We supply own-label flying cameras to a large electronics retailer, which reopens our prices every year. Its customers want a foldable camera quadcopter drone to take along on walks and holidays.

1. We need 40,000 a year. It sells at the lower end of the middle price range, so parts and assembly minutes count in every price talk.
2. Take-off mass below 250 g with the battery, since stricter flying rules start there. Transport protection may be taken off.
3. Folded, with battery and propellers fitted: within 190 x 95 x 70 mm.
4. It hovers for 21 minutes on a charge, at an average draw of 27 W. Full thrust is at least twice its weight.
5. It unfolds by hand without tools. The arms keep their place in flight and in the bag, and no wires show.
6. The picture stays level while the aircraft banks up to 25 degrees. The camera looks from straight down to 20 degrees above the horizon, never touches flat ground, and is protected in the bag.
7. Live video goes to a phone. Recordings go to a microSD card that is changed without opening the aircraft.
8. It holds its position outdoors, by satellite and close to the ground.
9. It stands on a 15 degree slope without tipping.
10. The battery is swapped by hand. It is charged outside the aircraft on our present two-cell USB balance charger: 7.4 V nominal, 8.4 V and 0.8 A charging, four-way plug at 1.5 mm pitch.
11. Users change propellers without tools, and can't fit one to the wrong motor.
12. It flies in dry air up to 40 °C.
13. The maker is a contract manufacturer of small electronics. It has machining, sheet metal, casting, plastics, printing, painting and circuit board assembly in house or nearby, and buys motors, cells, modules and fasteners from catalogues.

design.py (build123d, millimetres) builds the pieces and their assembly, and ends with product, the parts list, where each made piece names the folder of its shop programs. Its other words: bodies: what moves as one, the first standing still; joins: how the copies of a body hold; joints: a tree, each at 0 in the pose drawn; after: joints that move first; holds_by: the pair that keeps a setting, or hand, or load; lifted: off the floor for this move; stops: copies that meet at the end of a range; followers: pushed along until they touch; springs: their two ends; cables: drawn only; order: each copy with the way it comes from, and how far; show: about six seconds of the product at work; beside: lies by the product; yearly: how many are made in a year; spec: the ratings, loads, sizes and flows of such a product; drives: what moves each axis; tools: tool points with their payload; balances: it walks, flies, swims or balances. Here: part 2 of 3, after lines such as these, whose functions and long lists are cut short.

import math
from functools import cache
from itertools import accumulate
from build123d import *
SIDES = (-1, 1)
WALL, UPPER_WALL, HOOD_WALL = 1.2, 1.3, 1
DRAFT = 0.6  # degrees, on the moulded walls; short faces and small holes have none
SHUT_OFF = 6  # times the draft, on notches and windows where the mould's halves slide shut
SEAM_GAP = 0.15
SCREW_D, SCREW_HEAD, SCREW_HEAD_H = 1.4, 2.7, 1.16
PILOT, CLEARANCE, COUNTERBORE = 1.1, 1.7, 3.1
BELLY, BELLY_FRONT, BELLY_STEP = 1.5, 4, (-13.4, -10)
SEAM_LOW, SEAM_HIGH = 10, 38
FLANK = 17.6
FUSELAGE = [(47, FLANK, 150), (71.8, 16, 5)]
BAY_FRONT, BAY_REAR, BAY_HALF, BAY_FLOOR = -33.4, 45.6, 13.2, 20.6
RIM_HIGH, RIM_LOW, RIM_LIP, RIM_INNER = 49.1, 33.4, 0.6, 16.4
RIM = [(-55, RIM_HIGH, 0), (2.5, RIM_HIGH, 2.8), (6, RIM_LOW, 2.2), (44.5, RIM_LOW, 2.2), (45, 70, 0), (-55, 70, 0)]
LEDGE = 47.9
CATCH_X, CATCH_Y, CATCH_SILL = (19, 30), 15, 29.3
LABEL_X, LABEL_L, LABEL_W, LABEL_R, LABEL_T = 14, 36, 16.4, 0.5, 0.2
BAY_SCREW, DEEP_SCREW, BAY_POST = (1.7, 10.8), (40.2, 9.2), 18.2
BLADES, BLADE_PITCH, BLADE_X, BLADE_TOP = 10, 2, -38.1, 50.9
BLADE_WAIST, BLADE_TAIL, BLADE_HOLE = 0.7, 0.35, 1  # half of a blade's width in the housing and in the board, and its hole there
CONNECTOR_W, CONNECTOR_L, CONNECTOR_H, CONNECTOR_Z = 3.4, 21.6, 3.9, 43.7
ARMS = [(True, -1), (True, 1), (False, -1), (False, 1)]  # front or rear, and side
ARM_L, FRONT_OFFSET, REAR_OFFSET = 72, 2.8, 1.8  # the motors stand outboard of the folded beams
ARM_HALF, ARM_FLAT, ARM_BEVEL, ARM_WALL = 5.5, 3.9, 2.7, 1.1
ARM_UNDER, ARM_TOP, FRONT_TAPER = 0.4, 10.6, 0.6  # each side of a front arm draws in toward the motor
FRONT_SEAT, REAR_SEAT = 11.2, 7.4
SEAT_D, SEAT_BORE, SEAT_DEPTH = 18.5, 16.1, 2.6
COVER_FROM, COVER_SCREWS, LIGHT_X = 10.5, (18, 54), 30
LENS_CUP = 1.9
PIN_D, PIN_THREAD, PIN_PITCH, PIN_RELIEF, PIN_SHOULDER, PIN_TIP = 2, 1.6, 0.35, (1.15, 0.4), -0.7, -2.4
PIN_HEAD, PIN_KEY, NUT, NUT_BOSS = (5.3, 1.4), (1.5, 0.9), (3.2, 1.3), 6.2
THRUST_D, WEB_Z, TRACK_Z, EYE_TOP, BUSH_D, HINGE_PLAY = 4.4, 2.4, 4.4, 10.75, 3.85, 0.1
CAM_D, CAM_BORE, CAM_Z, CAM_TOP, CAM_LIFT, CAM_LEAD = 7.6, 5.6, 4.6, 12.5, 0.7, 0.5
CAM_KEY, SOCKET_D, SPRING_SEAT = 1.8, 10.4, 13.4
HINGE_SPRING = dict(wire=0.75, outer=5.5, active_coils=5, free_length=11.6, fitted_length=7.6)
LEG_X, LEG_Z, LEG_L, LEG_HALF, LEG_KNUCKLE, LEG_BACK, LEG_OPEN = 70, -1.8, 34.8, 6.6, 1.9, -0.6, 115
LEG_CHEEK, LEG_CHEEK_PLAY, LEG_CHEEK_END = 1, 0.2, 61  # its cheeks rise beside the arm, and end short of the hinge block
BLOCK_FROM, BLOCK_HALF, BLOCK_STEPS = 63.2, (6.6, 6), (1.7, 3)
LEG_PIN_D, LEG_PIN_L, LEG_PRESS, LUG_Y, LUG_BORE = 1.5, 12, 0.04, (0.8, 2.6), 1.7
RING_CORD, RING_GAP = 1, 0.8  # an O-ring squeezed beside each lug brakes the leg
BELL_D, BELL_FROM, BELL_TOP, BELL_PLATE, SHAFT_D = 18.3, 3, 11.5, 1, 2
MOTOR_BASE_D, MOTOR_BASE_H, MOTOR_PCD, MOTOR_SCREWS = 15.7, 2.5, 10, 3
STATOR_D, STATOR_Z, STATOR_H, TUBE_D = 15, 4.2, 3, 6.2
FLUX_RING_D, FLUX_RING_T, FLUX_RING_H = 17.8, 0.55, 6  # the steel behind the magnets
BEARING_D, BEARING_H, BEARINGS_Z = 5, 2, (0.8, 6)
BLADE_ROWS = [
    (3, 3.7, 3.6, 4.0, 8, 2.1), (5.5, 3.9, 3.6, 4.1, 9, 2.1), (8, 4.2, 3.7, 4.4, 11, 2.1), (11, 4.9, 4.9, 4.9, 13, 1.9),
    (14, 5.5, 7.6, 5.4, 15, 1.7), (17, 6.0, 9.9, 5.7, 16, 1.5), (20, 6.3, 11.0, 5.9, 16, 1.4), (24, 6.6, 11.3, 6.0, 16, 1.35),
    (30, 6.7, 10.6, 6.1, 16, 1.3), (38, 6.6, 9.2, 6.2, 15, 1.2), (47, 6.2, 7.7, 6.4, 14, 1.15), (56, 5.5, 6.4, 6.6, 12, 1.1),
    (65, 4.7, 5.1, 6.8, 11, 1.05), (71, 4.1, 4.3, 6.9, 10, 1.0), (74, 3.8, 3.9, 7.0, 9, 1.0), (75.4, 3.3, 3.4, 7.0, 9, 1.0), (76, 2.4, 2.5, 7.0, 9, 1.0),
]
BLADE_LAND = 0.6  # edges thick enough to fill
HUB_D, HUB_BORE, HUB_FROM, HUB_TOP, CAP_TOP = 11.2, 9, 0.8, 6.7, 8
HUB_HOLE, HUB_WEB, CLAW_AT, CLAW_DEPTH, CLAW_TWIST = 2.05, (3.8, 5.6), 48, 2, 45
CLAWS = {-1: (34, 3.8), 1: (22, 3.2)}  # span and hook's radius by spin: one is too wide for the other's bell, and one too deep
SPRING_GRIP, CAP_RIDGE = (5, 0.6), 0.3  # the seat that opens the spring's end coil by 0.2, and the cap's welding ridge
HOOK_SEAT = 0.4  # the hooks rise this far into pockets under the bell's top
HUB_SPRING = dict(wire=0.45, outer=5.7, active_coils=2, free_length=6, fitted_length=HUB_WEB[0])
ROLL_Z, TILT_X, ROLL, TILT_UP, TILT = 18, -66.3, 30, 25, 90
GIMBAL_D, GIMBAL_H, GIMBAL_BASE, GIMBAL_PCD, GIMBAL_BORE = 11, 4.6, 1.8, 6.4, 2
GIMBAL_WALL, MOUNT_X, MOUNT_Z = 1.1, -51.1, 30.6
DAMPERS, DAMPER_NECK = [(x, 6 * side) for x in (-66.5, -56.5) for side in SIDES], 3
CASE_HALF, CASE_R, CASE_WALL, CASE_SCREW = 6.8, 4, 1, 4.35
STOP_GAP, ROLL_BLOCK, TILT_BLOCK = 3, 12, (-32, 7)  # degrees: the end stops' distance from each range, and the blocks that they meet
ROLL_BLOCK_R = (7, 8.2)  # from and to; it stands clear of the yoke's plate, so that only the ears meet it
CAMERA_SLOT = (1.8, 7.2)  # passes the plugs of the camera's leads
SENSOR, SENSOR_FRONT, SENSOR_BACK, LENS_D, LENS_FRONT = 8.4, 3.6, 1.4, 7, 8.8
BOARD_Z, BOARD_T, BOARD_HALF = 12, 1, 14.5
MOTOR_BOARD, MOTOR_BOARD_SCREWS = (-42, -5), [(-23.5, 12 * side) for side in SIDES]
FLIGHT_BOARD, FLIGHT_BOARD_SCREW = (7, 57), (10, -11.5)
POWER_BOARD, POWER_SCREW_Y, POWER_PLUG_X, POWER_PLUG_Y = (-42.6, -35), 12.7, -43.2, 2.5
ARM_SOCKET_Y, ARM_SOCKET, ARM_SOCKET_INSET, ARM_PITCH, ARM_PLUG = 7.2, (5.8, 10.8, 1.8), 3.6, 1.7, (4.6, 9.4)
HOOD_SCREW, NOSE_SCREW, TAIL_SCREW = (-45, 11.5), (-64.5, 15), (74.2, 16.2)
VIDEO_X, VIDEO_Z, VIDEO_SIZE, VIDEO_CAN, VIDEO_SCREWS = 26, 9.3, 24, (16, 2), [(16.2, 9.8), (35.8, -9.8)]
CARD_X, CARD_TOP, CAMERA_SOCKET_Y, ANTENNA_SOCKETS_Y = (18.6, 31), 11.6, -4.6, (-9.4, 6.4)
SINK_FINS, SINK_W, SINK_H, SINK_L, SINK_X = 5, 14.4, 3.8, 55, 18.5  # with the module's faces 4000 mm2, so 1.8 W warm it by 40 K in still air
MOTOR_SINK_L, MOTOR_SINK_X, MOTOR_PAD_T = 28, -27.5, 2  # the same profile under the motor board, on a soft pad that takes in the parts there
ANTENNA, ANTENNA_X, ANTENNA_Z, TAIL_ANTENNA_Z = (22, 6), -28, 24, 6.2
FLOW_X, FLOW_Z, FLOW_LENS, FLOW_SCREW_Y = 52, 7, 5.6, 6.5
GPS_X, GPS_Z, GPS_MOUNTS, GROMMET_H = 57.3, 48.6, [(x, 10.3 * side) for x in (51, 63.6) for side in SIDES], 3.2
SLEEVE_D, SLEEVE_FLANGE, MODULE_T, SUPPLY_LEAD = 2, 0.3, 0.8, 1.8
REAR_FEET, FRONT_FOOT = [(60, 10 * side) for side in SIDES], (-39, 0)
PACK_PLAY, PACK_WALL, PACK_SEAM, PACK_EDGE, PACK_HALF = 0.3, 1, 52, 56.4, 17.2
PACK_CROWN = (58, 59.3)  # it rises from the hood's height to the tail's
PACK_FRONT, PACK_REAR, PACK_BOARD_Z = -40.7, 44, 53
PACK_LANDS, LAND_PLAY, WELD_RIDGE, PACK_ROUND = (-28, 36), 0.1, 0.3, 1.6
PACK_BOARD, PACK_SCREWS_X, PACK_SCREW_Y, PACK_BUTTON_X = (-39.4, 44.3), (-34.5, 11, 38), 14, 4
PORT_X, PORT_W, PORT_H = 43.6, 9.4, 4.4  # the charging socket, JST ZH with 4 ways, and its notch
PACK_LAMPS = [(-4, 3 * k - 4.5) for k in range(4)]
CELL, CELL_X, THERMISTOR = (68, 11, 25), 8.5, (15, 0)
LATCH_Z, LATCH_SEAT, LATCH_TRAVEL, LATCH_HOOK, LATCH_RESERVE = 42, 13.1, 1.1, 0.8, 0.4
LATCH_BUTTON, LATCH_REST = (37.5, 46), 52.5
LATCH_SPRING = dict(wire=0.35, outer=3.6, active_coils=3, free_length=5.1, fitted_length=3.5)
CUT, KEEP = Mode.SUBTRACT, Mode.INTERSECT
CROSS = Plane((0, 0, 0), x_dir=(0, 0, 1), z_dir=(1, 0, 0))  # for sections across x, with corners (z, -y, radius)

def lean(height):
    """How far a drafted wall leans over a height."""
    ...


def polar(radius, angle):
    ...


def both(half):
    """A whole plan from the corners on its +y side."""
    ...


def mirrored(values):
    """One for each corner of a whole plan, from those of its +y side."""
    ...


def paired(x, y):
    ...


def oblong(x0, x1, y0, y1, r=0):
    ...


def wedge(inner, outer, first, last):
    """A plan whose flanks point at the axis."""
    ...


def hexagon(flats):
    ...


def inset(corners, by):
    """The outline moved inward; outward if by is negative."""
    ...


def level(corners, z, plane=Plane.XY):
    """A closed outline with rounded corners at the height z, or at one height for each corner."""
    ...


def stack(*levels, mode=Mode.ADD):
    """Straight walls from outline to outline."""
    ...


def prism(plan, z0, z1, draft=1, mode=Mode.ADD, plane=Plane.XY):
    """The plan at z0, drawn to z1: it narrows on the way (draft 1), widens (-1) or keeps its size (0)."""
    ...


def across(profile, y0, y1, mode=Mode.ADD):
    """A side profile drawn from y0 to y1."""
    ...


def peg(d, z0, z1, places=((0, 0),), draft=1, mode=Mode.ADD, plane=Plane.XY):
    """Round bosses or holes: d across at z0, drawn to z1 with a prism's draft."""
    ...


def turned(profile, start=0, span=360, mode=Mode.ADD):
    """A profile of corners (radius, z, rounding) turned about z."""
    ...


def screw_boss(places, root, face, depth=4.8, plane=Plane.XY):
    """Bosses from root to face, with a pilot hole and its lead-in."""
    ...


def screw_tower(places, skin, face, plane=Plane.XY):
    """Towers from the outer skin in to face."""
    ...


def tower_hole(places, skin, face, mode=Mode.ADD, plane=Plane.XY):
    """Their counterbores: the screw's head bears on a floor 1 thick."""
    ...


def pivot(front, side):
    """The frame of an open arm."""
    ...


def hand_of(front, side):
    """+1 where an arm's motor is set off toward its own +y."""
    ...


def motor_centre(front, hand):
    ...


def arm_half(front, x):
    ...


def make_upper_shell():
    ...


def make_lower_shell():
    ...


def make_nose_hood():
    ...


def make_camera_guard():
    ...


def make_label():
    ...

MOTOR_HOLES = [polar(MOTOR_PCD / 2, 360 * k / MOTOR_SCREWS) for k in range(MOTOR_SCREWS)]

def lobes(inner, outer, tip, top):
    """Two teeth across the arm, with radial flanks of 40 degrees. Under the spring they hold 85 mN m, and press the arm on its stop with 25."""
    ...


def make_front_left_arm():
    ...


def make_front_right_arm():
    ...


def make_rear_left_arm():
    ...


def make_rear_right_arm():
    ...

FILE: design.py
def cover(front, hand):
    """Closes the arm's channel from below"""
    top, k = ARM_UNDER + ARM_WALL, LEG_KNUCKLE
    with BuildPart() as lid:
        prism(both([(x, arm_half(front, x) - ARM_WALL - 0.25, 1) for x in (COVER_FROM, ARM_L - 2)]), ARM_UNDER, top, 0)
        peg(SEAT_BORE - 0.1, ARM_UNDER, top, [motor_centre(front, hand)], 0)
        screw_tower([(x, 0) for x in COVER_SCREWS], ARM_UNDER, ARM_UNDER + 2.4)
        tower_hole([(x, 0) for x in COVER_SCREWS], ARM_UNDER, ARM_UNDER + 2.4, CUT)
        prism(oblong(LIGHT_X - 3.1, LIGHT_X + 3.1, -1.6, 1.6, 1.5), 0, top + 1, 0, CUT)
        if front:
            for side in SIDES:
                lug = [(LEG_X - k - 0.2, ARM_UNDER + 0.2, 0), (LEG_X - k, LEG_Z - k, k - 0.1), (LEG_X + k, LEG_Z - k, k - 0.1), (LEG_X + k + 0.2, ARM_UNDER + 0.2, 0)]
                across(lug, side * LUG_Y[0], side * LUG_Y[1])
            peg(LUG_BORE, -4, 4, [(LEG_X, LEG_Z)], 0, CUT, Plane.XZ)
    return lid.part


def make_front_left_cover():
    return cover(True, -1)


def make_front_right_cover():
    return cover(True, 1)


def make_rear_left_cover():
    return cover(False, 1)


def make_rear_right_cover():
    return cover(False, -1)


def make_light_lens():
    """A clear cup in the cover's window"""
    with BuildPart() as lens:
        prism(oblong(-4.6, 4.6, -2.7, 2.7, 0.8), 0, LENS_CUP, 0)
        prism(oblong(-3, 3, -1.5, 1.5, 1.4), 0, -ARM_WALL, 0)
        prism(oblong(-3.6, 3.6, -1.7, 1.7, 0.3), 1, 2, 0, CUT)
    return lens.part


def make_hinge_cam():
    """Keyed in the upper cheek; its lobes bear on the flanks of the arm's notches"""
    top, r, hole, bore, key = CAM_TOP - CAM_Z, CAM_D / 2, BUSH_D / 2 + 0.1, CAM_BORE / 2, CAM_KEY / 2
    widest = top - CAM_LEAD
    with BuildPart() as cam:
        prism(both([(EYE_TOP + 0.3 - CAM_Z, key, 0), (widest, key, 0), (top, key - 0.35, 0)]), -4.8, 4.8, 0, plane=CROSS)
        peg(CAM_BORE + 1, 0, top, draft=0, mode=CUT)
        turned([(hole, 0, 0), (r - lean(widest), 0, 0), (r, widest, 0), (r - 0.2, top, 0), (bore + lean(top - WALL), top, 0), (bore, WALL, 0), (hole, WALL, 0)])
        add(lobes(hole + 0.1, r - 0.2, TRACK_Z - CAM_LIFT - CAM_Z, 0))
    return cam.part


def make_hinge_pin():
    """A shoulder screw with a hexagon socket. Screwed home on its nut, it sets the spring's length"""
    r, thread, neck, (head, height) = PIN_D / 2, PIN_THREAD / 2, PIN_RELIEF[0] / 2, PIN_HEAD
    top, relief = SPRING_SEAT + height, PIN_SHOULDER - PIN_RELIEF[1]
    with BuildPart() as pin:
        turned([(0, PIN_TIP, 0), (thread - 0.2, PIN_TIP, 0), (thread, PIN_TIP + 0.2, 0), (thread, relief, 0), (neck, relief, 0), (neck, PIN_SHOULDER, 0), (r, PIN_SHOULDER, 0),
                (r, SPRING_SEAT, 0.2), (head / 2, SPRING_SEAT, 0.2), (head / 2, top, 0.4), (0, top, 0)])
        prism(hexagon(PIN_KEY[0]), top - PIN_KEY[1], top, 0, CUT)
    return pin.part


def make_hinge_nut():
    with BuildPart() as nut:
        prism(hexagon(NUT[0]), 0, NUT[1], 0)
        peg(PIN_THREAD, 0, NUT[1], draft=0, mode=CUT)
    return nut.part


LEG_PLAN = both([(-LEG_L, LEG_HALF, 1.6), (-LEG_KNUCKLE - 0.6, LEG_HALF, 0)])


def make_leg():
    """Drawn folded, about its pin. The knuckle's flat heel is the stop, 25 degrees past upright, so that a side slope's load holds the leg open."""
    k, tip, end, fork = LEG_KNUCKLE, 1.8 - LEG_L, LEG_CHEEK_END - LEG_X, LEG_HALF - 0.15
    rise, (c, s) = ARM_UNDER - LEG_Z, polar(1, LEG_OPEN)
    heel = [(k, (rise - k * s) / c, 0), ((rise + k * c) / s, -k, 0)]  # lies on the cover when the leg is open
    with BuildPart() as cheeks:
        inner = [(x, arm_half(True, LEG_X + x) + LEG_CHEEK_PLAY, 0) for x in (tip - 1, end + 1)]
        prism(inner + [(x, y + LEG_CHEEK, 0) for x, y, _ in reversed(inner)], k, k + 4)
        across([(tip, k, 0), (tip + 0.3, k + 0.6, 0.5), (end - 0.2, BLOCK_STEPS[1] - LEG_Z, 0.6), (end - 0.1, k, 0)], 0, 10, KEEP)
        mirror(about=Plane.XZ)
    with BuildPart() as leg:
        prism(LEG_PLAN, k, LEG_BACK)
        prism(inset(LEG_PLAN, ARM_WALL), LEG_BACK + ARM_WALL, k + 1, 0, CUT)
        for side in SIDES:
            across([(-6.5, k, 0), (k, k, k - 0.05), *heel, (-6.5, -k, 0)], side * (LUG_Y[1] + RING_GAP), side * fork)
            across([(tip - 1, k, 0), (-4, k, 0), (-4, -k + 0.05, 0), (-8, -k + 0.05, 0), (tip - 1, LEG_BACK + 0.1, 0)], side * (LEG_HALF - 2.6), side * (LEG_HALF - 0.7))  # stiffener
        add(cheeks.part)
        peg(LEG_PIN_D - LEG_PRESS, -7, 7, draft=0, mode=CUT, plane=Plane.XZ)
    return leg.part


def make_friction_ring():
    with BuildPart() as ring:
        Torus((LEG_PIN_D + RING_CORD) / 2, RING_CORD / 2)
    return ring.part


def make_leg_pin():
    with BuildPart() as pin:
        peg(LEG_PIN_D, 0, LEG_PIN_L, draft=0)
        chamfer(pin.edges().filter_by(GeomType.CIRCLE), LEG_PIN_D / 10)
        with PolarLocations(LEG_PIN_D / 2, 12):  # the knurl's crests sink into the plastic and are drawn flush
            Box(0.14, 0.14, 5, rotation=(0, 0, 45), mode=CUT)
    return pin.part


def coil(spring):
    with BuildPart() as tube:
        turned(oblong(spring["outer"] / 2 - spring["wire"], spring["outer"] / 2, 0, spring["fitted_length"]))
    return tube.part


def make_hinge_spring():
    return coil(HINGE_SPRING)


def make_hub_spring():
    return coil(HUB_SPRING)


def make_latch_spring():
    return coil(LATCH_SPRING)


# ---------------------------------------------------------------- motors and propellers


def make_motor_base():
    with BuildPart() as base:
        peg(MOTOR_BASE_D, 0, MOTOR_BASE_H, draft=0)
        with PolarLocations(MOTOR_BASE_D / 2, MOTOR_SCREWS, 180 / MOTOR_SCREWS):
            Cylinder(3.4, 3 * MOTOR_BASE_H, mode=CUT)
        peg(TUBE_D, 0, BEARINGS_Z[1] + BEARING_H, draft=0)
        peg(BEARING_D - 0.8, 0, 9, draft=0, mode=CUT)
        peg(BEARING_D, 0, BEARINGS_Z[0] + BEARING_H, draft=0, mode=CUT)
        peg(BEARING_D, BEARINGS_Z[1], 9, draft=0, mode=CUT)
        peg(1.6, 0, MOTOR_BASE_H, MOTOR_HOLES, 0, CUT)
    return base.part


def make_motor_stator():
    """Nine wound teeth."""
    middle = STATOR_Z + STATOR_H / 2
    with BuildPart() as stator:
        turned(oblong(TUBE_D / 2, TUBE_D / 2 + 0.8, STATOR_Z, STATOR_Z + STATOR_H))
        with PolarLocations(0, 9):
            prism(oblong(-1.2, 1.2, middle - 2.4, middle + 2.4, 1), TUBE_D / 2 + 0.5, STATOR_D / 2 - 0.6, 0, plane=Plane.YZ)
            turned(oblong(STATOR_D / 2 - 0.7, STATOR_D / 2, STATOR_Z, STATOR_Z + STATOR_H), -16, 32)
    return stator.part


def make_motor_bearing():
    with BuildPart() as bearing:
        turned(oblong(SHAFT_D / 2, BEARING_D / 2, 0, BEARING_H, 0.1))
    return bearing.part


def make_motor_shaft():
    """With its retaining clip below and its washer above the bearings."""
    top = BELL_TOP + CAP_TOP + 0.1
    with BuildPart() as shaft:
        peg(SHAFT_D, 0.1, top, draft=0)
        chamfer(shaft.edges().sort_by(Axis.Z)[-1], 0.25)
        peg(3.2, BEARINGS_Z[0] - 0.4, BEARINGS_Z[0] - 0.05, draft=0)
        peg(3, BEARINGS_Z[1] + BEARING_H, BEARINGS_Z[1] + BEARING_H + 0.4, draft=0)
    return shaft.part


def make_motor_magnets():
    """Twelve poles on their steel ring."""
    with BuildPart() as ring:
        turned(oblong(FLUX_RING_D / 2 - FLUX_RING_T, FLUX_RING_D / 2, BELL_FROM, BELL_FROM + FLUX_RING_H))
        with PolarLocations(0, 12):
            turned(oblong(STATOR_D / 2 + 0.2, BELL_D / 2 - 0.7, STATOR_Z - 0.3, STATOR_Z + STATOR_H + 0.3), 3, 24)
    return ring.part


def bell(spin):
    """The top has two bayonet slots for the propeller's claws. spin: 1 anticlockwise from above, -1 clockwise."""
    r, under, (span, hook) = BELL_D / 2, BELL_TOP - BELL_PLATE, CLAWS[spin]
    seat, shoulder = FLUX_RING_D / 2, BELL_FROM + FLUX_RING_H
    with BuildPart() as cup:
        turned([(SHAFT_D / 2, BELL_TOP, 0), (r - 0.9, BELL_TOP, 0), (r - 0.8, BELL_TOP - 0.25, 0), (r - 0.3, BELL_TOP - 0.25, 0), (r, BELL_TOP - 0.6, 0), (r, BELL_FROM, 0), (seat, BELL_FROM, 0),
                (seat, shoulder, 0), (r - 0.5, shoulder, 0), (r - 0.5, under, 0), (2, under, 0), (2, under - 2.1, 0), (SHAFT_D / 2, under - 2.1, 0)])
        for half in (0, 180):
            first, entry = half + CLAW_AT - span / 2 - 0.5, half + CLAW_AT + CLAW_TWIST - span / 2 - 2
            turned(oblong(HUB_BORE / 2 - 0.15, 6.3, under - 0.1, BELL_TOP + 1), first, 84, CUT)
            turned(oblong(hook - 0.15, 5, under - 0.1, BELL_TOP + 1), entry, span + 4, CUT)
            turned(oblong(hook - 0.15, 4.6, under - 0.1, under + HOOK_SEAT), first, span + 2, CUT)
            peg(1.7, under - 0.1, BELL_TOP + 1, [polar(6.2, first + 8), polar(6.2, first + 78)], 0, CUT)
        if spin < 0:
            mirror(about=Plane.XZ, mode=Mode.REPLACE)
    return cup.part


def blade_lines(r, lead, trail, z, angle, thick):
    """Leading edge, middle and trailing edge on the camber line of one row."""
    at = lambda y, camber: Vector(r, y, z + y * math.tan(math.radians(angle)) + camber)
    camber = 0.045 * (lead + trail) * min(1, r / 16)
    return at(lead, -camber / 2), at((lead - trail) / 2, camber / 2), at(-trail, -camber / 2)


def arch(start, middle, end):
    return Edge.make_bezier(start, middle * 2 - (start + end) / 2, end)


def blade():
    def section(row):
        (lead, middle, trail), land, crown = blade_lines(*row), Vector(0, 0, max(BLADE_LAND, row[5] - 1.1) / 2), Vector(0, 0, row[5] / 2)
        back = arch(lead + land, middle + crown, trail + land)
        face = arch(trail - land, middle - crown, lead - land)
        return Wire([back, Edge.make_line(trail + land, trail - land), face, Edge.make_line(lead - land, lead + land)])

    return Solid.make_loft([section(row) for row in BLADE_ROWS])


@cache
def hub_window(spin):
    """Over each hook, through the hub's web. It widens upward, so that the mould's halves shut on a taper."""
    (span, hook), foot, top = CLAWS[spin], HOOK_SEAT - BELL_PLATE, HUB_WEB[1] + 0.1
    flare, sector = lean(SHUT_OFF * (top - foot)), wedge(1, 8, CLAW_AT - span / 2 - 0.5, CLAW_AT + span / 2 + 0.5)
    with BuildPart() as window:
        stack(level(sector, foot), level(inset(sector, -flare), top))
        turned([(hook - 0.02, foot, 0), (HUB_BORE / 2, foot, 0), (HUB_BORE / 2, top, 0), (hook - 0.02 - flare, top, 0)], mode=KEEP)
    return window.part


@cache
def propeller(spin):
    """One piece: pressed down against its spring and twisted, it hooks under the bell's top, and the spring lifts the hooks into their pockets."""
    bore, r, (under, over), (span, hook), (seat, grip) = HUB_BORE / 2, HUB_D / 2, HUB_WEB, CLAWS[spin], SPRING_GRIP
    with BuildPart() as blades:
        with PolarLocations(0, 2):
            add(blade())
        peg(HUB_D - 1, 0, HUB_TOP, draft=0, mode=CUT)
    with BuildPart() as rotor:
        turned([(HUB_HOLE / 2, HUB_FROM + 0.3, 0), (HUB_HOLE / 2 + 0.3, HUB_FROM, 0), (2.15, HUB_FROM, 0), (2.15, under - grip - 0.4, 0), (seat / 2, under - grip, 0), (seat / 2, under, 0), (bore, under, 0), (bore, HUB_FROM, 0), (r, HUB_FROM, 0),
                (r, HUB_TOP, 0), (bore, HUB_TOP, 0), (bore, over, 0), (HUB_HOLE / 2, over, 0)])
        prism(oblong(-7, 7, -2.6, 2.6), HUB_TOP - 1, HUB_TOP + 1, 0, CUT)
        # claws, and the windows through which their hooks are moulded
        with PolarLocations(0, 2):
            add(hub_window(spin), mode=CUT)
            turned([(bore, HUB_FROM, 0), (r, HUB_FROM, 0), (r, -CLAW_DEPTH, 0), (hook, -CLAW_DEPTH, 0), (hook, HOOK_SEAT - BELL_PLATE, 0), (bore, HOOK_SEAT - BELL_PLATE, 0)], CLAW_AT - span / 2, span)
        add(blades.part)
        if spin < 0:
            mirror(about=Plane.XZ, mode=Mode.REPLACE)
    return rotor.part


def make_clockwise_propeller():
    return propeller(-1)


def make_anticlockwise_propeller():
    return propeller(1)


def make_hub_cap():
    """Its spigot ends in a ridge, the energy director, which melts into the hub's web until the rim seats"""
    r, bore, spigot, web = HUB_D / 2, SHAFT_D / 2 + 0.1, HUB_BORE / 2 - 0.05, HUB_WEB[1]
    ridge = [(spigot, web, 0), (spigot - 0.2, web, 0), (spigot - 0.4, web - CAP_RIDGE, 0), (spigot - 0.5, web - CAP_RIDGE, 0), (spigot - 0.7, web, 0), (spigot - 0.9, web, 0)]
    with BuildPart() as cap:
        turned([(bore, CAP_TOP, 0), (2.6, CAP_TOP, 8), (r, CAP_TOP - 0.5, 0.3), (r, HUB_TOP, 0), (spigot, HUB_TOP, 0), *ridge, (spigot - 0.9, HUB_TOP, 0), (bore, HUB_TOP, 0)])
    return cap.part


# ---------------------------------------------------------------- gimbal and camera

GIMBAL_HOLES = paired(0, GIMBAL_PCD / 2)
YOKE_X, YOKE_Y = MOUNT_X - GIMBAL_H, CASE_HALF + GIMBAL_H


def make_gimbal_stator():
    r = GIMBAL_D / 2
    with BuildPart() as stator:
        turned([(GIMBAL_BORE / 2, 0, 0), (r, 0, 0), (r, GIMBAL_BASE, 0), (r - 1.2, GIMBAL_BASE, 0), (r - 1.2, 2.7, 0), (1.6, 2.7, 0), (1.6, 2.9, 0), (GIMBAL_BORE / 2, 2.9, 0)])
        peg(SCREW_D, 0, 2.2, GIMBAL_HOLES, 0, CUT)
    return stator.part


def make_gimbal_rotor():
    r = GIMBAL_D / 2
    with BuildPart() as rotor:
        turned([(GIMBAL_BORE / 2, 2.9, 0), (r - 1, 2.9, 0), (r - 1, GIMBAL_BASE + 0.2, 0), (r, GIMBAL_BASE + 0.2, 0), (r, GIMBAL_H, 0.3), (GIMBAL_BORE / 2, GIMBAL_H, 0)])
        peg(SCREW_D, 2.8, GIMBAL_H, GIMBAL_HOLES, 0, CUT)
    return rotor.part

def make_gimbal_mount():
    """Hangs on the dampers; its leg carries the roll motor. The origin is the middle of that motor's seat."""
    under = MOUNT_Z - ROLL_Z
    with BuildPart() as mount:
        prism(both([(-19, 9.6, 3.3), (-2, 9.6, 3), (GIMBAL_WALL, 6.2, 0)]), under - 1, under + GIMBAL_WALL, 0)
        across([(-20, under + lean(3), 0), (3, under - lean(20), 0), (3, 0, 0), (-20, 0, 0)], -12, 12, CUT)
        prism(both([(-5, 4.7, 4.4), (under + 0.3, 5.6, 0)]), 0, GIMBAL_WALL, 0, plane=CROSS)
        prism(wedge(*ROLL_BLOCK_R, -ROLL_BLOCK, ROLL_BLOCK), 0, -GIMBAL_H - GIMBAL_WALL, plane=CROSS)  # stands between the yoke's ears
        prism(oblong(-16, -5, -2.4, 2.4, 1.5), under - 1, under + 2, 0, CUT)
        peg(DAMPER_NECK, under - 1, under + 2, [(x - MOUNT_X, y) for x, y in DAMPERS], 0, CUT)
        peg(SCREW_D + 0.2, -1, 2, GIMBAL_HOLES, 0, CUT, Plane.YZ)
        peg(GIMBAL_BORE, -1, 2, draft=0, mode=CUT, plane=Plane.YZ)
    return mount.part


def make_gimbal_yoke():
    """From the roll motor's face, at the origin, round to the tilt motor."""
    reach, outer = TILT_X - YOKE_X, YOKE_Y + GIMBAL_WALL
    front = lambda y: -GIMBAL_WALL - lean(y)
    with BuildPart() as yoke:
        prism([(-4.8, -4.5, 4.3), (YOKE_Y + 0.3, -4.9, 0), (YOKE_Y + 0.3, 4.9, 0), (-4.8, 4.5, 4.3)], -2, 0, 0, plane=Plane.YZ)
        ear = ROLL_BLOCK + ROLL + STOP_GAP
        for side in SIDES:  # the roll's end stops
            prism([(*polar(r, side * a), 0) for r, a in ((3.6, ear), (ROLL_BLOCK_R[1], ear), (ROLL_BLOCK_R[1], ear + 13), (4.4, 90))], -2, 0, 0, plane=CROSS)
        prism([(front(-9), -9, 0), (-3, -9, 0), (-3, 20, 0), (front(20), 20, 0)], -7, 7, 0, CUT)
        across(both([(reach - 5, 5, 4.8), (0, 5, 0)]), YOKE_Y, outer)
        prism(wedge(6.2, 7.8, *TILT_BLOCK), -YOKE_Y, -CASE_HALF - 0.5, plane=Plane.XZ.shift_origin((reach, 0, 0)))  # stands between the case's lugs
        peg(SCREW_D + 0.2, -2, 1, GIMBAL_HOLES, 0, CUT, Plane.YZ)
        peg(SCREW_D + 0.2, -YOKE_Y + 1, -outer - 1, paired(reach, GIMBAL_PCD / 2), 0, CUT, Plane.XZ)
    return yoke.part


def case_form(side, t):
    """Half of the camera's case, about the tilt axis."""
    plan = inset(oblong(-7, CASE_HALF, -CASE_HALF, CASE_HALF, CASE_R), t)
    with BuildPart() as form:
        stack(level(plan, side * t, Plane.XZ), level(inset(plan, 0.1), -side * (CASE_HALF - 0.5 - 0.7 * t), Plane.XZ), level(inset(plan, 0.5 - 0.3 * t), -side * (CASE_HALF - t), Plane.XZ))
    return form.part


def camera_half(side):
    skin, screw = -side * CASE_HALF, [(CASE_SCREW, 0)]
    with BuildPart() as inner:
        if side > 0:
            screw_boss(screw, skin + 0.6, 0, plane=Plane.XZ)
        else:
            screw_tower(screw, skin, 0, Plane.XZ)
        prism(oblong(-SENSOR_FRONT - 1.2, -SENSOR_FRONT - 0.1, -2.5, 2.5), -side * 3.7, skin + side * 0.6, 0, plane=Plane.XZ)
        add(case_form(side, CASE_WALL / 2), mode=KEEP)
    with BuildPart() as half:
        add(case_form(side, 0))
        add(case_form(side, CASE_WALL), mode=CUT)
        add(inner.part)
        peg(LENS_D + 0.1, -8, -5, draft=0, mode=CUT, plane=Plane.YZ)
        if side > 0:
            peg(SCREW_D + 0.2, skin - 1, skin + 1.5, GIMBAL_HOLES, 0, CUT, Plane.XZ)
            for flank, way in ((TILT_BLOCK[0] - TILT - STOP_GAP, -1), (TILT_BLOCK[1] + TILT_UP + STOP_GAP, 1)):  # the tilt's end stops
                prism(wedge(5.9, 7.1, flank, flank + way * 18), skin, skin - 2.8, plane=Plane.XZ)
        else:
            prism(oblong(-CAMERA_SLOT[0], 0, -CAMERA_SLOT[1] / 2, CAMERA_SLOT[1] / 2, 0.8), skin + 1, skin - 1.5, 0, CUT, Plane.XZ)
            tower_hole(screw, skin, 0, CUT, Plane.XZ)
    return half.part


def make_camera_case():
    return camera_half(1)


def make_camera_cover():
    return camera_half(-1)


def make_camera_module():
    """Looks along z, from the tilt axis."""
    with BuildPart() as module:
        prism(oblong(-SENSOR / 2, SENSOR / 2, -SENSOR / 2, SENSOR / 2, 0.5), -SENSOR_BACK, SENSOR_FRONT, 0)
        peg(LENS_D, SENSOR_FRONT, LENS_FRONT, draft=0)
        peg(LENS_D - 2, LENS_FRONT - 1, LENS_FRONT, draft=0, mode=CUT)
    return module.part


def make_camera_lens():
    with BuildPart() as glass:
        peg(LENS_D - 2, LENS_FRONT - 1, LENS_FRONT - 0.3, draft=0)
        fillet(glass.edges().sort_by(Axis.Z)[-1], 0.4)
    return glass.part


def make_damper():
    """A hollow silicone ball with a neck for the mount, from z = 0, and one for the deck."""
    neck, low, high = DAMPER_NECK / 2, GIMBAL_WALL, SEAM_HIGH - SEAM_GAP - WALL - MOUNT_Z
    with BuildPart() as ball:
        turned([(0.7, -0.9, 0), (1.5, -0.9, 0), (2, 0, 0), (neck, 0, 0), (neck, low, 0), (2, low, 0), (3.1, (low + high) / 2, 3), (2, high, 0), (neck, high, 0),
                (neck, high + WALL, 0), (2, high + WALL, 0), (1.5, high + WALL + 0.9, 0), (0.7, high + WALL + 0.9, 0), (0.7, high - 0.5, 0), (2.1, (low + high) / 2, 1.5), (0.7, low + 0.5, 0)])
    return ball.part


# ---------------------------------------------------------------- boards and modules

FLIGHT_BOARD_HOLES = [FLIGHT_BOARD_SCREW, *paired(*DEEP_SCREW)]
MOTOR_BOARD_PLAN = oblong(*MOTOR_BOARD, -BOARD_HALF, BOARD_HALF, 1)
FLIGHT_BOARD_PLAN = oblong(*FLIGHT_BOARD, -BOARD_HALF, BOARD_HALF, 2.5)
POWER_BOARD_PLAN = both([(-46.4, 7, 1), (POWER_BOARD[0], 7, 1), (POWER_BOARD[0], 15, 1), (POWER_BOARD[1], 15, 1)])
PACK_BOARD_PLAN = both([(PACK_BOARD[0], 16, 2.8), (PACK_REAR - 1.4, 16, 1), (PACK_REAR - 1.4, 12, 1), (PACK_BOARD[1], 10, 1)])
PACK_SCREWS = [place for x in PACK_SCREWS_X for place in paired(x, PACK_SCREW_Y)]
BLADE_PLACES = [(0, BLADE_PITCH * (k - (BLADES - 1) / 2)) for k in range(BLADES)]
LIGHT_BOARD_PLAN = oblong(-9.7, 4.6, -2.3, 2.3, 0.8)


def bare_board(plan, holes, thickness=BOARD_T, blades=False):
    with BuildPart() as board:
        prism(plan, 0, thickness, 0)
        if holes:
            peg(CLEARANCE, 0, thickness, holes, 0, CUT)
        if blades:
            peg(BLADE_HOLE, 0, thickness, [(BLADE_X, y) for _, y in BLADE_PLACES], 0, CUT)
    return board.part


def make_motor_board():
    return bare_board(MOTOR_BOARD_PLAN, MOTOR_BOARD_SCREWS)


def make_flight_board():
    return bare_board(FLIGHT_BOARD_PLAN, FLIGHT_BOARD_HOLES)


def make_power_board():
    return bare_board(POWER_BOARD_PLAN, paired(BLADE_X, POWER_SCREW_Y), blades=True)


def make_pack_board():
    return bare_board(PACK_BOARD_PLAN, PACK_SCREWS, MODULE_T, blades=True)


def make_light_board():
    return bare_board(LIGHT_BOARD_PLAN, [], MODULE_T)


def make_connector_body():
    with BuildPart() as body:
        with Locations((0, 0, CONNECTOR_H / 2)):
            Box(CONNECTOR_W, CONNECTOR_L, CONNECTOR_H)
            with Locations(BLADE_PLACES):
                Box(2 * BLADE_WAIST, 0.5, CONNECTOR_H, mode=CUT)
    return body.part


def make_connector_blade():
    """Its shoulders hold the housing down, its tail is soldered through the board, and its tip is pointed."""
    top, tail = BLADE_TOP - CONNECTOR_Z, -BOARD_T - 0.8
    half = [(BLADE_TAIL, tail, 0), (BLADE_TAIL, 0, 0), (BLADE_WAIST, 0, 0), (BLADE_WAIST, CONNECTOR_H, 0), (1.1, CONNECTOR_H, 0), (1.1, top, 0.3)]
    with BuildPart() as blade:
        across(half + [(-x, z, r) for x, z, r in reversed(half)], -0.25, 0.25)
        prism(both([(tail, 0.25, 0), (top - 0.5, 0.25, 0), (top, 0.08, 0)]), -2, 2, 0, KEEP, CROSS)
    return blade.part


def make_pack_socket():
    """From the board's underside down. Each slot has a funnel, and its spring contacts follow a blade 0.2 to either side."""
    mouth = LEDGE + 0.2 - PACK_BOARD_Z
    slot = both([(mouth, 0.8, 0), (mouth + 0.7, 0.45, 0), (mouth + 3.5, 0.45, 0)])
    with BuildPart() as socket:
        prism(oblong(-1.5, 1.5, -CONNECTOR_L / 2, CONNECTOR_L / 2), 0, mouth, 0)
        with Locations(BLADE_PLACES):
            prism(slot, -2, 2, 0, CUT, CROSS)
            prism(oblong(-BLADE_TAIL, BLADE_TAIL, -0.25, 0.25), 0, MODULE_T + 0.8, 0)
    return socket.part


def arm_plug_plan():
    """One corner is cut off, so that the plug goes in one way only. Its wires leave toward +x."""
    x, y = (size / 2 for size in ARM_PLUG)
    return [(x, -y, 0), (x, y, 0), (0.9 - x, y, 0), (-x, y - 0.9, 0), (-x, -y, 0)]


def make_motor_socket():
    length, width, height = ARM_SOCKET
    with BuildPart() as tray:
        prism(oblong(-length / 2, length / 2, -width / 2, width / 2), 0, height, 0)
        prism(arm_plug_plan(), 0.3, height, 0, CUT)
        prism(oblong(0, length, -ARM_PLUG[1] / 2 + 0.5, ARM_PLUG[1] / 2 - 0.5), 0.6, height, 0, CUT)
    return tray.part


def make_motor_plug():
    with BuildPart() as plug:
        prism(inset(arm_plug_plan(), -0.02), 0.3, ARM_SOCKET[2], 0)  # the friction lock's grip
        chamfer(plug.faces().sort_by(Axis.Z)[0].edges(), 0.15)
    return plug.part


def make_video_board():
    """On top: the sockets of the memory card, the camera, the flight board and the two antennas."""
    half, card, top = VIDEO_SIZE / 2, [x - VIDEO_X for x in CARD_X], CARD_TOP - 0.1 - VIDEO_Z
    with BuildPart() as module:
        add(bare_board(oblong(-half, half, -half, half, 2.2), [(x - VIDEO_X, y) for x, y in VIDEO_SCREWS], MODULE_T))
        prism(oblong(*card, 0.5, BOARD_HALF - 0.2), MODULE_T, top, 0)
        prism(oblong(card[0] + 0.6, card[1] - 0.6, 1.6, BOARD_HALF), top - 1.05, top - 0.2, 0, CUT)
        prism(oblong(1 - half, 3.6 - half, CAMERA_SOCKET_Y - 3, CAMERA_SOCKET_Y + 3), MODULE_T, top, 0)
        prism(oblong(half - 3.6, half - 0.4, -6, 0), MODULE_T, top, 0)
        peg(2, MODULE_T, top - 0.2, [(1.8 - half, y) for y in ANTENNA_SOCKETS_Y], 0)
    return module.part


def make_video_shield():
    with BuildPart() as can:
        prism(oblong(-VIDEO_CAN[0] / 2, VIDEO_CAN[0] / 2, -VIDEO_CAN[0] / 2, VIDEO_CAN[0] / 2, 1.5), 0, -VIDEO_CAN[1], 0)
    return can.part


def sink_section():
    """Base 1 thick under z = 0, with fins of 1 hanging from it."""
    pitch, corners = (SINK_W - 1) / (SINK_FINS - 1), []
    for k in range(SINK_FINS):
        x = k * pitch - SINK_W / 2
        corners += [(x, -1)] * (k > 0) + [(x, -SINK_H), (x + 1, -SINK_H)] + [(x + 1, -1)] * (k < SINK_FINS - 1)
    return corners + [(SINK_W / 2, 0), (-SINK_W / 2, 0)]


def finned(length):
    with BuildPart() as sink:
        with BuildSketch(Plane.YZ):
            Polygon(*sink_section(), align=None)
        extrude(amount=length / 2, both=True)
    return sink.part


def make_heat_sink():
    return finned(SINK_L)


def make_motor_board_sink():
    return finned(MOTOR_SINK_L)


def make_motor_board_pad():
    """Insulates the motor board's underside and leads its heat to the sink"""
    with BuildPart() as pad:
        Box(MOTOR_SINK_L, SINK_W, MOTOR_PAD_T, align=(Align.CENTER, Align.CENTER, Align.MAX))
    return pad.part


def make_flow_board():
    return bare_board(oblong(-4.5, 4.5, -8.6, 8.6, 1.5), paired(0, FLOW_SCREW_Y), MODULE_T)


def make_flow_lens():
    with BuildPart() as lens:
        prism(oblong(-3.5, 3.5, -3.5, 3.5, 0.5), 0, -2, 0)
        peg(FLOW_LENS, -2, BELLY + 0.3 - FLOW_Z, draft=0)
        peg(2.4, BELLY + 0.3 - FLOW_Z, BELLY + 0.7 - FLOW_Z, draft=0, mode=CUT)
    return lens.part


def make_gps_board():
    with BuildPart() as board:
        prism(oblong(-9.2, 9.2, -13.2, 13.2, 2.8), 0, MODULE_T, 0)
        prism(oblong(-5, 5, -5, 5, 0.5), 0, -2.2, 0)  # the receiver's can
        prism(oblong(5.6, 8.5, -4, 4), 0, -4.2, 0)  # the lead's socket
        peg(DAMPER_NECK, 0, MODULE_T, [(x - GPS_X, y) for x, y in GPS_MOUNTS], 0, CUT)
    return board.part


def make_gps_patch():
    with BuildPart() as patch:
        prism(oblong(-7.5, 7.5, -7.5, 7.5, 1.5), MODULE_T, MODULE_T + 4, 0)
        peg(1.6, MODULE_T + 4, MODULE_T + 4.4, [(1, 0)], 0)
    return patch.part


def make_grommet():
    lip, groove = GROMMET_H / 2, MODULE_T / 2
    with BuildPart() as ring:
        turned([(SLEEVE_D / 2, -lip, 0), (2, -lip, 0.4), (2, -groove, 0), (DAMPER_NECK / 2, -groove, 0), (DAMPER_NECK / 2, groove, 0), (2, groove, 0), (2, lip, 0.4), (SLEEVE_D / 2, lip, 0)])
    return ring.part


def make_grommet_sleeve():
    """Takes the screw's force, so that the rubber is squeezed no further."""
    lip, bore = GROMMET_H / 2, SCREW_D / 2 + 0.05
    with BuildPart() as sleeve:
        turned([(bore, lip, 0), (SLEEVE_D / 2, lip, 0), (SLEEVE_D / 2, -lip, 0), (1.9, -lip, 0), (1.9, -lip - SLEEVE_FLANGE, 0), (bore, -lip - SLEEVE_FLANGE, 0)])
    return sleeve.part


def make_antenna():
    with BuildPart() as strip:
        across(oblong(-ANTENNA[0] / 2, ANTENNA[0] / 2, -ANTENNA[1] / 2, ANTENNA[1] / 2, 1), 0, -0.3)
    return strip.part


def foot(d, height):
    with BuildPart() as pad:
        turned([(0, 0, 0), (d / 2, 0, 0), (d / 2 - height / 6, -height, 0.6), (0, -height, 0)])
    return pad.part


def screw(d, length, head, height, pointed=False):
    """Cross-recessed pan head screw; the shank points to -z."""
    tip = [(0.1 * d, -length, 0), (d / 2, 0.8 * d - length, 0)] if pointed else [(0.38 * d, -length, 0), (d / 2, 0.12 * d - length, 0)]
    with BuildPart() as body:
        turned([(0, -length, 0), *tip, (d / 2, 0, 0), (head / 2, 0, 0), (head / 2, height, height / 2), (0, height, 0)])
        with Locations((0, 0, height)):
            Box(0.55 * head, 0.13 * head, height, mode=CUT)
            Box(0.13 * head, 0.55 * head, height, mode=CUT)
    return body.part


# ---------------------------------------------------------------- flight battery

PACK_PLAN = both([(PACK_FRONT, PACK_HALF, 3.6), (PACK_REAR, PACK_HALF, 1.4)])
EAR_FLOOR = RIM_LOW + 0.2 + PACK_WALL
CELL_TOP = BAY_FLOOR + 0.1 + PACK_WALL + CELL[2]


@cache
def pack_form(t):
    with BuildPart() as tub:
        prism(inset(oblong(BAY_FRONT, BAY_REAR, -BAY_HALF, BAY_HALF, PACK_ROUND + 0.6), PACK_PLAY + t), BAY_FLOOR + 0.1 + t, PACK_SEAM + 2, -1)
        fillet(tub.edges().group_by(Axis.Z)[0], PACK_ROUND - t)
    with BuildPart() as form:
        prism(inset(PACK_PLAN, t - lean(2)), PACK_SEAM + 2, RIM_LOW - 1)
        across(inset(RIM, 0.2 + t), -20, 20, KEEP)
        prism(inset(oblong(PACK_FRONT + 0.05, BAY_FRONT + 4, -BAY_HALF + PACK_PLAY, BAY_HALF - PACK_PLAY), t), LEDGE + 0.2 + t, RIM_HIGH + 2, 0)
        add(tub.part)
        for x in PACK_LANDS if t == 0 else ():  # lands that guide the socket onto the blades
            prism(oblong(x - 1.5, x + 1.5, LAND_PLAY - BAY_HALF, BAY_HALF - LAND_PLAY), BAY_FLOOR + 0.2 + PACK_ROUND, PACK_SEAM, -1)
    return form.part


def latch_ways():
    """On each side: the window of the button and the slot of the hook."""
    x0, x1 = CATCH_X
    for side in SIDES:
        prism(oblong(x0 + 0.85, x1 - 0.85, side * 15.5, side * 18), LATCH_BUTTON[0] - 0.2, PACK_SEAM + 1, -SHUT_OFF)
        prism(oblong(x0 + 0.7, x1 - 0.7, side * LATCH_SEAT, side * 16), RIM_LOW - 0.5, EAR_FLOOR + 2.3, 0)


def make_pack_case():
    (front, *posts), seat, shelf = PACK_SCREWS_X, LATCH_SEAT - lean(LATCH_REST - LATCH_Z), RIM_HIGH + 0.2
    with BuildPart() as fittings:
        prism(oblong(*CATCH_X, seat - 1, seat), LATCH_REST, EAR_FLOOR - 0.3, -1)  # the latch spring's seat, and the button's stop
        for x in posts:  # ties each tall boss to the wall
            prism(oblong(x - 1.3, x + 1.3, PACK_SCREW_Y + 0.8, PACK_HALF - 0.7), PACK_SEAM - 0.3, EAR_FLOOR - 0.3, -1)
        mirror(about=Plane.XZ)
        screw_boss([place for x in posts for place in paired(x, PACK_SCREW_Y)], EAR_FLOOR - 0.3, PACK_BOARD_Z)
        screw_boss(paired(front, PACK_SCREW_Y), shelf + 0.3, PACK_BOARD_Z, 3)  # these two take the force of the blades
        prism(oblong(BAY_REAR - PACK_WALL + 0.05, BAY_REAR, 0.15 - PORT_W / 2, PORT_W / 2 - 0.15), PACK_SEAM, PACK_BOARD_Z + MODULE_T - 0.1)  # closes the lid's notch under the port
    with BuildPart() as openings:
        latch_ways()
        peg(PILOT, PACK_BOARD_Z - 2.9, shelf - 0.1, paired(front, PACK_SCREW_Y), 0)
        prism(oblong(BLADE_X - 1.52, BLADE_X + 1.7, -CONNECTOR_L / 2 - 0.15, CONNECTOR_L / 2 + 0.15), LEDGE - 1, LEDGE + 2, 0)
    with BuildPart() as case:
        add(pack_form(0))
        add(pack_form(PACK_WALL), mode=CUT)
        prism(oblong(-50, 50, -20, 20), PACK_SEAM, 60, 0, CUT)
        add(fittings.part)
        add(openings.part, mode=CUT)
    return case.part


@cache
def lid_form(t):
    plan = inset(both([(PACK_FRONT, PACK_HALF, 3.6), (BAY_REAR, PACK_HALF, 1.4)]), t)
    crown = inset(both([(PACK_FRONT + 0.6, 12.6, 2.5), (BAY_REAR - 0.3, 12.6, 1.4)]), 0.9 * t)
    with BuildPart() as form:
        stack(level(plan, PACK_SEAM - t), level(inset(plan, 0.06), PACK_EDGE - 0.5 * t), level(crown, mirrored([z - t for z in PACK_CROWN])))
        for side in SIDES:  # room for the tail hood's corners
            corner = [(PACK_REAR, 20), (PACK_REAR, BAY_HALF + 0.05), (BAY_REAR - 0.7, BAY_HALF + 0.05), (BAY_REAR + 3, BAY_HALF - 3.65), (BAY_REAR + 3, 20)]
            prism(inset([(x, side * y, 0) for x, y in corner], -t), PACK_SEAM - 2, PACK_CROWN[1] + 1, -1, CUT)
    return form.part


def port_notch():
    """Open to the lid's rim, round the charging port."""
    prism(oblong(BAY_REAR - 2, BAY_REAR + 20, -PORT_W / 2, PORT_W / 2), PACK_BOARD_Z + MODULE_T + PORT_H, PACK_SEAM - 1, -SHUT_OFF)


def make_pack_lid():
    """Its rim has a ridge, the energy director, which melts down in the ultrasonic weld."""
    rim, (x0, x1) = both([(PACK_FRONT, PACK_HALF, 3.6), (PACK_REAR, PACK_HALF, 1.4), (PACK_REAR, BAY_HALF, 0), (BAY_REAR, BAY_HALF, 1.2)]), CATCH_X

    def tongue(side, z):
        end, thinner = 1 - lean(SHUT_OFF * (z - LATCH_BUTTON[0])), lean(PACK_SEAM - z)
        return level(oblong(x0 + end, x1 - end, side * (PACK_HALF - PACK_WALL + thinner), side * (PACK_HALF - thinner)), z)

    with BuildPart() as ridge:
        for root, tip, mode in ((0.25, 0.45, Mode.ADD), (0.75, 0.55, CUT)):
            stack(level(inset(rim, root), PACK_SEAM), level(inset(rim, tip), PACK_SEAM - WELD_RIDGE), mode=mode)
    with BuildPart() as notch:
        port_notch()
    with BuildPart() as lid:
        add(lid_form(0))
        add(lid_form(PACK_WALL), mode=CUT)
        add(ridge.part)
        for side in SIDES:  # tongues that close the buttons' windows and locate it
            stack(*(tongue(side, z) for z in (PACK_SEAM, LATCH_BUTTON[1] + 0.2)))
        add(notch.part, mode=CUT)
        peg(4, PACK_EDGE, PACK_CROWN[1] + 1, [(PACK_BUTTON_X, 0)], 0, CUT)
        peg(1.3, PACK_EDGE, PACK_CROWN[1] + 1, PACK_LAMPS, 0, CUT)
    return lid.part


def make_pack_latch():
    """Button, plate and hook of the +y side, about the spring's axis. The plate slides between the case's floor and the board."""
    half, stem, hook = (CATCH_X[1] - CATCH_X[0]) / 2 - 1, LATCH_SEAT + LATCH_TRAVEL, RIM_LOW - RIM_LIP - UPPER_WALL - LATCH_RESERVE - LATCH_Z
    top, foot_z = PACK_BOARD_Z - 0.05 - LATCH_Z, EAR_FLOOR + 0.1 - LATCH_Z
    with BuildPart() as latch:
        across(oblong(-half - 1.5, half + 1.5, foot_z, top, 0.5), 15, 16)
        across(oblong(-half, half, *(z - LATCH_Z for z in LATCH_BUTTON), 0.8), 15.5, 17.8)
        tip = CATCH_Y + LATCH_HOOK
        prism([(stem, foot_z + 2, 0), (stem, hook - 1.55, 0), (CATCH_Y - 0.2, hook - 1.55, 0), (tip, hook - 0.35, 0), (tip, hook, 0), (CATCH_Y, hook, 0), (CATCH_Y, foot_z + 2, 0)], -half, half, 0, plane=Plane.YZ)
        for side in SIDES:  # ribs that land on the stop well above the button, so that the hook draws back wherever it is pressed
            across(oblong(side * 3, side * 4, foot_z + 1, LATCH_REST - LATCH_Z), stem + 0.05, 15.5)
        peg(LATCH_SPRING["outer"] + 0.4, -14, -LATCH_SEAT - LATCH_SPRING["fitted_length"], draft=0, mode=CUT, plane=Plane.XZ)
    return latch.part


def make_gap_pad():
    """Leads the cells' heat to the two thermistors under the board."""
    with BuildPart() as pad:
        Box(8, 8, PACK_BOARD_Z - CELL_TOP, align=(Align.CENTER, Align.CENTER, Align.MIN))
    return pad.part


def make_cell():
    with BuildPart() as pouch:
        with Locations((0, 0, CELL[2] / 2)):
            Box(*CELL)
        fillet(pouch.edges().filter_by(Axis.X), 2)
    return pouch.part


# ---------------------------------------------------------------- places

CORNERS = ["front left", "front right", "rear left", "rear right"]
SPINS = [-1, 1, 1, -1]
BLADE_ANGLES = [98, 92.3, 81.4, 75.7]
PACK = Location((200, 0, -BAY_FLOOR - 0.1), (0, 0, 90))
DOWN = Rot(180, 0, 0)

pivots = [pivot(*a) for a in ARMS]
hands = [hand_of(*a) for a in ARMS]
motors = [p * Pos(*motor_centre(front, hand), (FRONT_SEAT if front else REAR_SEAT) - SEAT_DEPTH) for p, hand, (front, _) in zip(pivots, hands, ARMS)]
rotors = [Location(m.position, (0, 0, angle)) for m, angle in zip(motors, BLADE_ANGLES)]
hubs = [r * Pos(0, 0, BELL_TOP) for r in rotors]
lights = [p * Pos(LIGHT_X, 0, ARM_UNDER + ARM_WALL) for p in pivots]
legs = [p * Pos(LEG_X, 0, LEG_Z) for p in pivots[:2]]
roll_motor = Location(Plane((MOUNT_X, 0, ROLL_Z), x_dir=(0, -1, 0), z_dir=(-1, 0, 0)))
tilt_motor = Location(Plane((TILT_X, YOKE_Y, ROLL_Z), x_dir=(1, 0, 0), z_dir=(0, -1, 0)))
camera = Pos(TILT_X, 0, ROLL_Z)
optics = camera * Rot(0, -90, 0)
latches = [PACK * Location((sum(CATCH_X) / 2, 0, LATCH_Z), (0, 0, 90 - 90 * side)) for side in SIDES]
antennas = [Location((ANTENNA_X, 0, 0), (0, 0, 90 - 90 * side)) * Location((0, FLANK - WALL - lean(SEAM_HIGH - ANTENNA_Z), ANTENNA_Z), (-DRAFT, 0, 0)) for side in SIDES]
antennas += [Rot(0, 0, -90) * Location((0, FUSELAGE[-1][0] - WALL - lean(SEAM_HIGH - TAIL_ANTENNA_Z), TAIL_ANTENNA_Z), (-DRAFT, 0, 0))]
arm_sockets = [Location((MOTOR_BOARD[0] + ARM_SOCKET_INSET if front else MOTOR_BOARD[1] - ARM_SOCKET_INSET, side * ARM_SOCKET_Y, BOARD_Z + BOARD_T), (0, 0, 180 * front)) for front, side in ARMS]


def spots(places, z, turn=Location(), frame=Location()):
    return [frame * Pos(x, y, z) * turn for x, y in places]


# Thread-forming screws, by what they hold
SHORT_SCREWS = {
    **{f"{name} cover": spots([(x, 0) for x in COVER_SCREWS], ARM_UNDER + 1.4, DOWN, p) for name, p in zip(CORNERS, pivots)},
    "video": spots(VIDEO_SCREWS, VIDEO_Z + MODULE_T),
    "flow": spots(paired(FLOW_X, FLOW_SCREW_Y), FLOW_Z + MODULE_T),
    "power board": spots(paired(BLADE_X, POWER_SCREW_Y), CONNECTOR_Z - BOARD_T, DOWN),
    "pack": spots(PACK_SCREWS, PACK_BOARD_Z + MODULE_T, frame=PACK),
}
MEDIUM_SCREWS = {
    "boards": spots(MOTOR_BOARD_SCREWS + [FLIGHT_BOARD_SCREW], BOARD_Z + BOARD_T),
    "bay": spots(paired(*BAY_SCREW), BAY_POST + 1),
    "hood": spots(paired(*HOOD_SCREW), LEDGE - UPPER_WALL, DOWN),
    "belly": spots(paired(*NOSE_SCREW), SEAM_HIGH - 1, DOWN) + spots(paired(*TAIL_SCREW), SEAM_LOW - 1, DOWN),
    "camera": [camera * Location((CASE_SCREW, -1, 0), (90, 0, 0))],
}
LONG_SCREWS = {
    "deep": spots(paired(*DEEP_SCREW), BOARD_Z + BOARD_T + 1),
    "gps": spots(GPS_MOUNTS, GPS_Z + (MODULE_T - GROMMET_H) / 2 - SLEEVE_FLANGE, DOWN),
}
GIMBAL_SCREWS = {
    "roll stator": spots(GIMBAL_HOLES, -GIMBAL_WALL, DOWN, roll_motor),
    "roll rotor": spots(GIMBAL_HOLES, GIMBAL_H + GIMBAL_WALL + 0.02, frame=roll_motor),
    "tilt stator": spots(GIMBAL_HOLES, -GIMBAL_WALL, DOWN, tilt_motor),
    "tilt rotor": spots(GIMBAL_HOLES, GIMBAL_H + CASE_WALL, frame=tilt_motor),
}
SCREWS = {"Short screw": SHORT_SCREWS, "Screw": MEDIUM_SCREWS, "Long screw": LONG_SCREWS, "Gimbal screw": GIMBAL_SCREWS}


def copies(places, piece):
    return [place * piece for place in places]


def screw_places(kind):
    return [place for group in SCREWS[kind].values() for place in group]


def tapping(length):
    return screw(SCREW_D, length, SCREW_HEAD, SCREW_HEAD_H, pointed=True)


def by_spin(places, spin):
    return [place for place, own in zip(places, SPINS) if own == spin]


if __name__ == "__main__":
    assembly = Compound(children=[
        Location() * make_lower_shell(),  # Lower shell-1
        Location() * make_upper_shell(),  # Upper shell-1
        Location() * make_nose_hood(),  # Nose hood-1
        Location() * make_camera_guard(),  # Camera guard-1
        Pos(LABEL_X, 0, BAY_FLOOR - LABEL_T) * make_label(),  # Label-1
        *copies(spots(REAR_FEET, BELLY), foot(8, BELLY)),  # Rear foot
        Pos(*FRONT_FOOT, BELLY_FRONT) * foot(10, BELLY_FRONT),  # Front foot-1
        pivots[0] * make_front_left_arm(),  # Front left arm-1
        pivots[1] * make_front_right_arm(),  # Front right arm-1
        pivots[2] * make_rear_left_arm(),  # Rear left arm-1
        pivots[3] * make_rear_right_arm(),  # Rear right arm-1
        pivots[0] * make_front_left_cover(),  # Front left cover-1
        pivots[1] * make_front_right_cover(),  # Front right cover-1
        pivots[2] * make_rear_left_cover(),  # Rear left cover-1
        pivots[3] * make_rear_right_cover(),  # Rear right cover-1
        *copies(lights, make_light_lens()),  # Light lens
        *copies([place * Pos(0, 0, LENS_CUP + MODULE_T) * DOWN for place in lights], make_light_board()),  # Light board
        *copies(legs, make_leg()),  # Leg
        *copies([place * Location((0, LEG_PIN_L / 2, 0), (90, 0, 0)) for place in legs], make_leg_pin()),  # Leg pin
        *copies([place * Location((0, side * (LUG_Y[1] + RING_GAP / 2), 0), (90, 0, 0)) for place in legs for side in SIDES], make_friction_ring()),  # Friction ring
        *copies(pivots, make_hinge_pin()),  # Hinge pin
        *copies([p * Pos(0, 0, PIN_SHOULDER - NUT[1]) for p in pivots], make_hinge_nut()),  # Hinge nut
        *copies([p * Pos(0, 0, CAM_Z) for p in pivots], make_hinge_cam()),  # Hinge cam
        *copies([p * Pos(0, 0, CAM_Z + WALL) for p in pivots], make_hinge_spring()),  # Hinge spring
        *copies(motors, make_motor_base()),  # Motor base
        *copies(motors, make_motor_stator()),  # Motor stator
        *copies([m * Pos(0, 0, z) for m in motors for z in BEARINGS_Z], make_motor_bearing()),  # Motor bearing
        *copies(rotors, make_motor_shaft()),  # Motor shaft
        *copies(rotors, make_motor_magnets()),  # Motor magnets
        *copies(by_spin(rotors, -1), bell(-1)),  # Clockwise bell
        *copies(by_spin(rotors, 1), bell(1)),  # Anticlockwise bell
        *copies([s for m in motors for s in spots(MOTOR_HOLES, -WALL, DOWN, m)], screw(1.6, 3, 3.2, 1.3)),  # Motor screw
        *copies(by_spin(hubs, -1), make_clockwise_propeller()),  # Clockwise propeller
        *copies(by_spin(hubs, 1), make_anticlockwise_propeller()),  # Anticlockwise propeller
        *copies([hub * Pos(0, 0, CAP_RIDGE) for hub in hubs], make_hub_cap()),  # Hub cap
        *copies(hubs, make_hub_spring()),  # Hub spring
        *copies(spots(DAMPERS, MOUNT_Z), make_damper()),  # Damper
        Pos(MOUNT_X, 0, ROLL_Z) * make_gimbal_mount(),  # Gimbal mount-1
        Pos(YOKE_X, 0, ROLL_Z) * make_gimbal_yoke(),  # Gimbal yoke-1

        *copies([roll_motor, tilt_motor], make_gimbal_stator()),  # Gimbal stator
        *copies([roll_motor, tilt_motor], make_gimbal_rotor()),  # Gimbal rotor
        camera * make_camera_case(),  # Camera case-1
        camera * make_camera_cover(),  # Camera cover-1
        optics * make_camera_module(),  # Camera module-1
        optics * make_camera_lens(),  # Camera lens-1
        Pos(0, 0, BOARD_Z) * make_motor_board(),  # Motor board-1
        Pos(MOTOR_SINK_X, 0, BOARD_Z) * make_motor_board_pad(),  # Motor board pad-1
        Pos(MOTOR_SINK_X, 0, BOARD_Z - MOTOR_PAD_T) * make_motor_board_sink(),  # Motor board sink-1
        *copies(arm_sockets, make_motor_socket()),  # Motor socket
        *copies(arm_sockets, make_motor_plug()),  # Motor plug
        Pos(0, 0, BOARD_Z) * make_flight_board(),  # Flight board-1
        Pos(0, 0, CONNECTOR_Z - BOARD_T) * make_power_board(),  # Power board-1
        Pos(BLADE_X, 0, CONNECTOR_Z) * make_connector_body(),  # Connector body-1
        *copies(spots(BLADE_PLACES, CONNECTOR_Z, frame=Pos(BLADE_X, 0)), make_connector_blade()),  # Connector blade
        Pos(VIDEO_X, 0, VIDEO_Z) * make_video_board(),  # Video module-1
        Pos(VIDEO_X, 0, VIDEO_Z) * make_video_shield(),  # Video shield-1
        Pos(SINK_X, 0, VIDEO_Z - VIDEO_CAN[1]) * make_heat_sink(),  # Heat sink-1
        *copies(antennas, make_antenna()),  # Antenna
        Pos(FLOW_X, 0, FLOW_Z) * make_flow_board(),  # Flow module-1
        Pos(FLOW_X, 0, FLOW_Z) * make_flow_lens(),  # Flow lens-1
        Pos(GPS_X, 0, GPS_Z) * make_gps_board(),  # GPS module-1
        Pos(GPS_X, 0, GPS_Z) * make_gps_patch(),  # GPS patch-1
        *copies(spots(GPS_MOUNTS, GPS_Z + MODULE_T / 2), make_grommet()),  # Grommet
        *copies(spots(GPS_MOUNTS, GPS_Z + MODULE_T / 2), make_grommet_sleeve()),  # Grommet sleeve
        PACK * make_pack_case(),  # Battery case-1
        PACK * Pos(0, 0, WELD_RIDGE) * make_pack_lid(),  # Battery lid-1
        *copies(spots(paired(CELL_X, CELL[1] / 2), CELL_TOP - CELL[2], frame=PACK), make_cell()),  # Cell
        PACK * Pos(*THERMISTOR, CELL_TOP) * make_gap_pad(),  # Gap pad-1
        PACK * Pos(0, 0, PACK_BOARD_Z) * make_pack_board(),  # Battery board-1
        PACK * Pos(BLADE_X, 0, PACK_BOARD_Z) * make_pack_socket(),  # Battery socket-1
        *copies(latches, make_pack_latch()),  # Battery latch
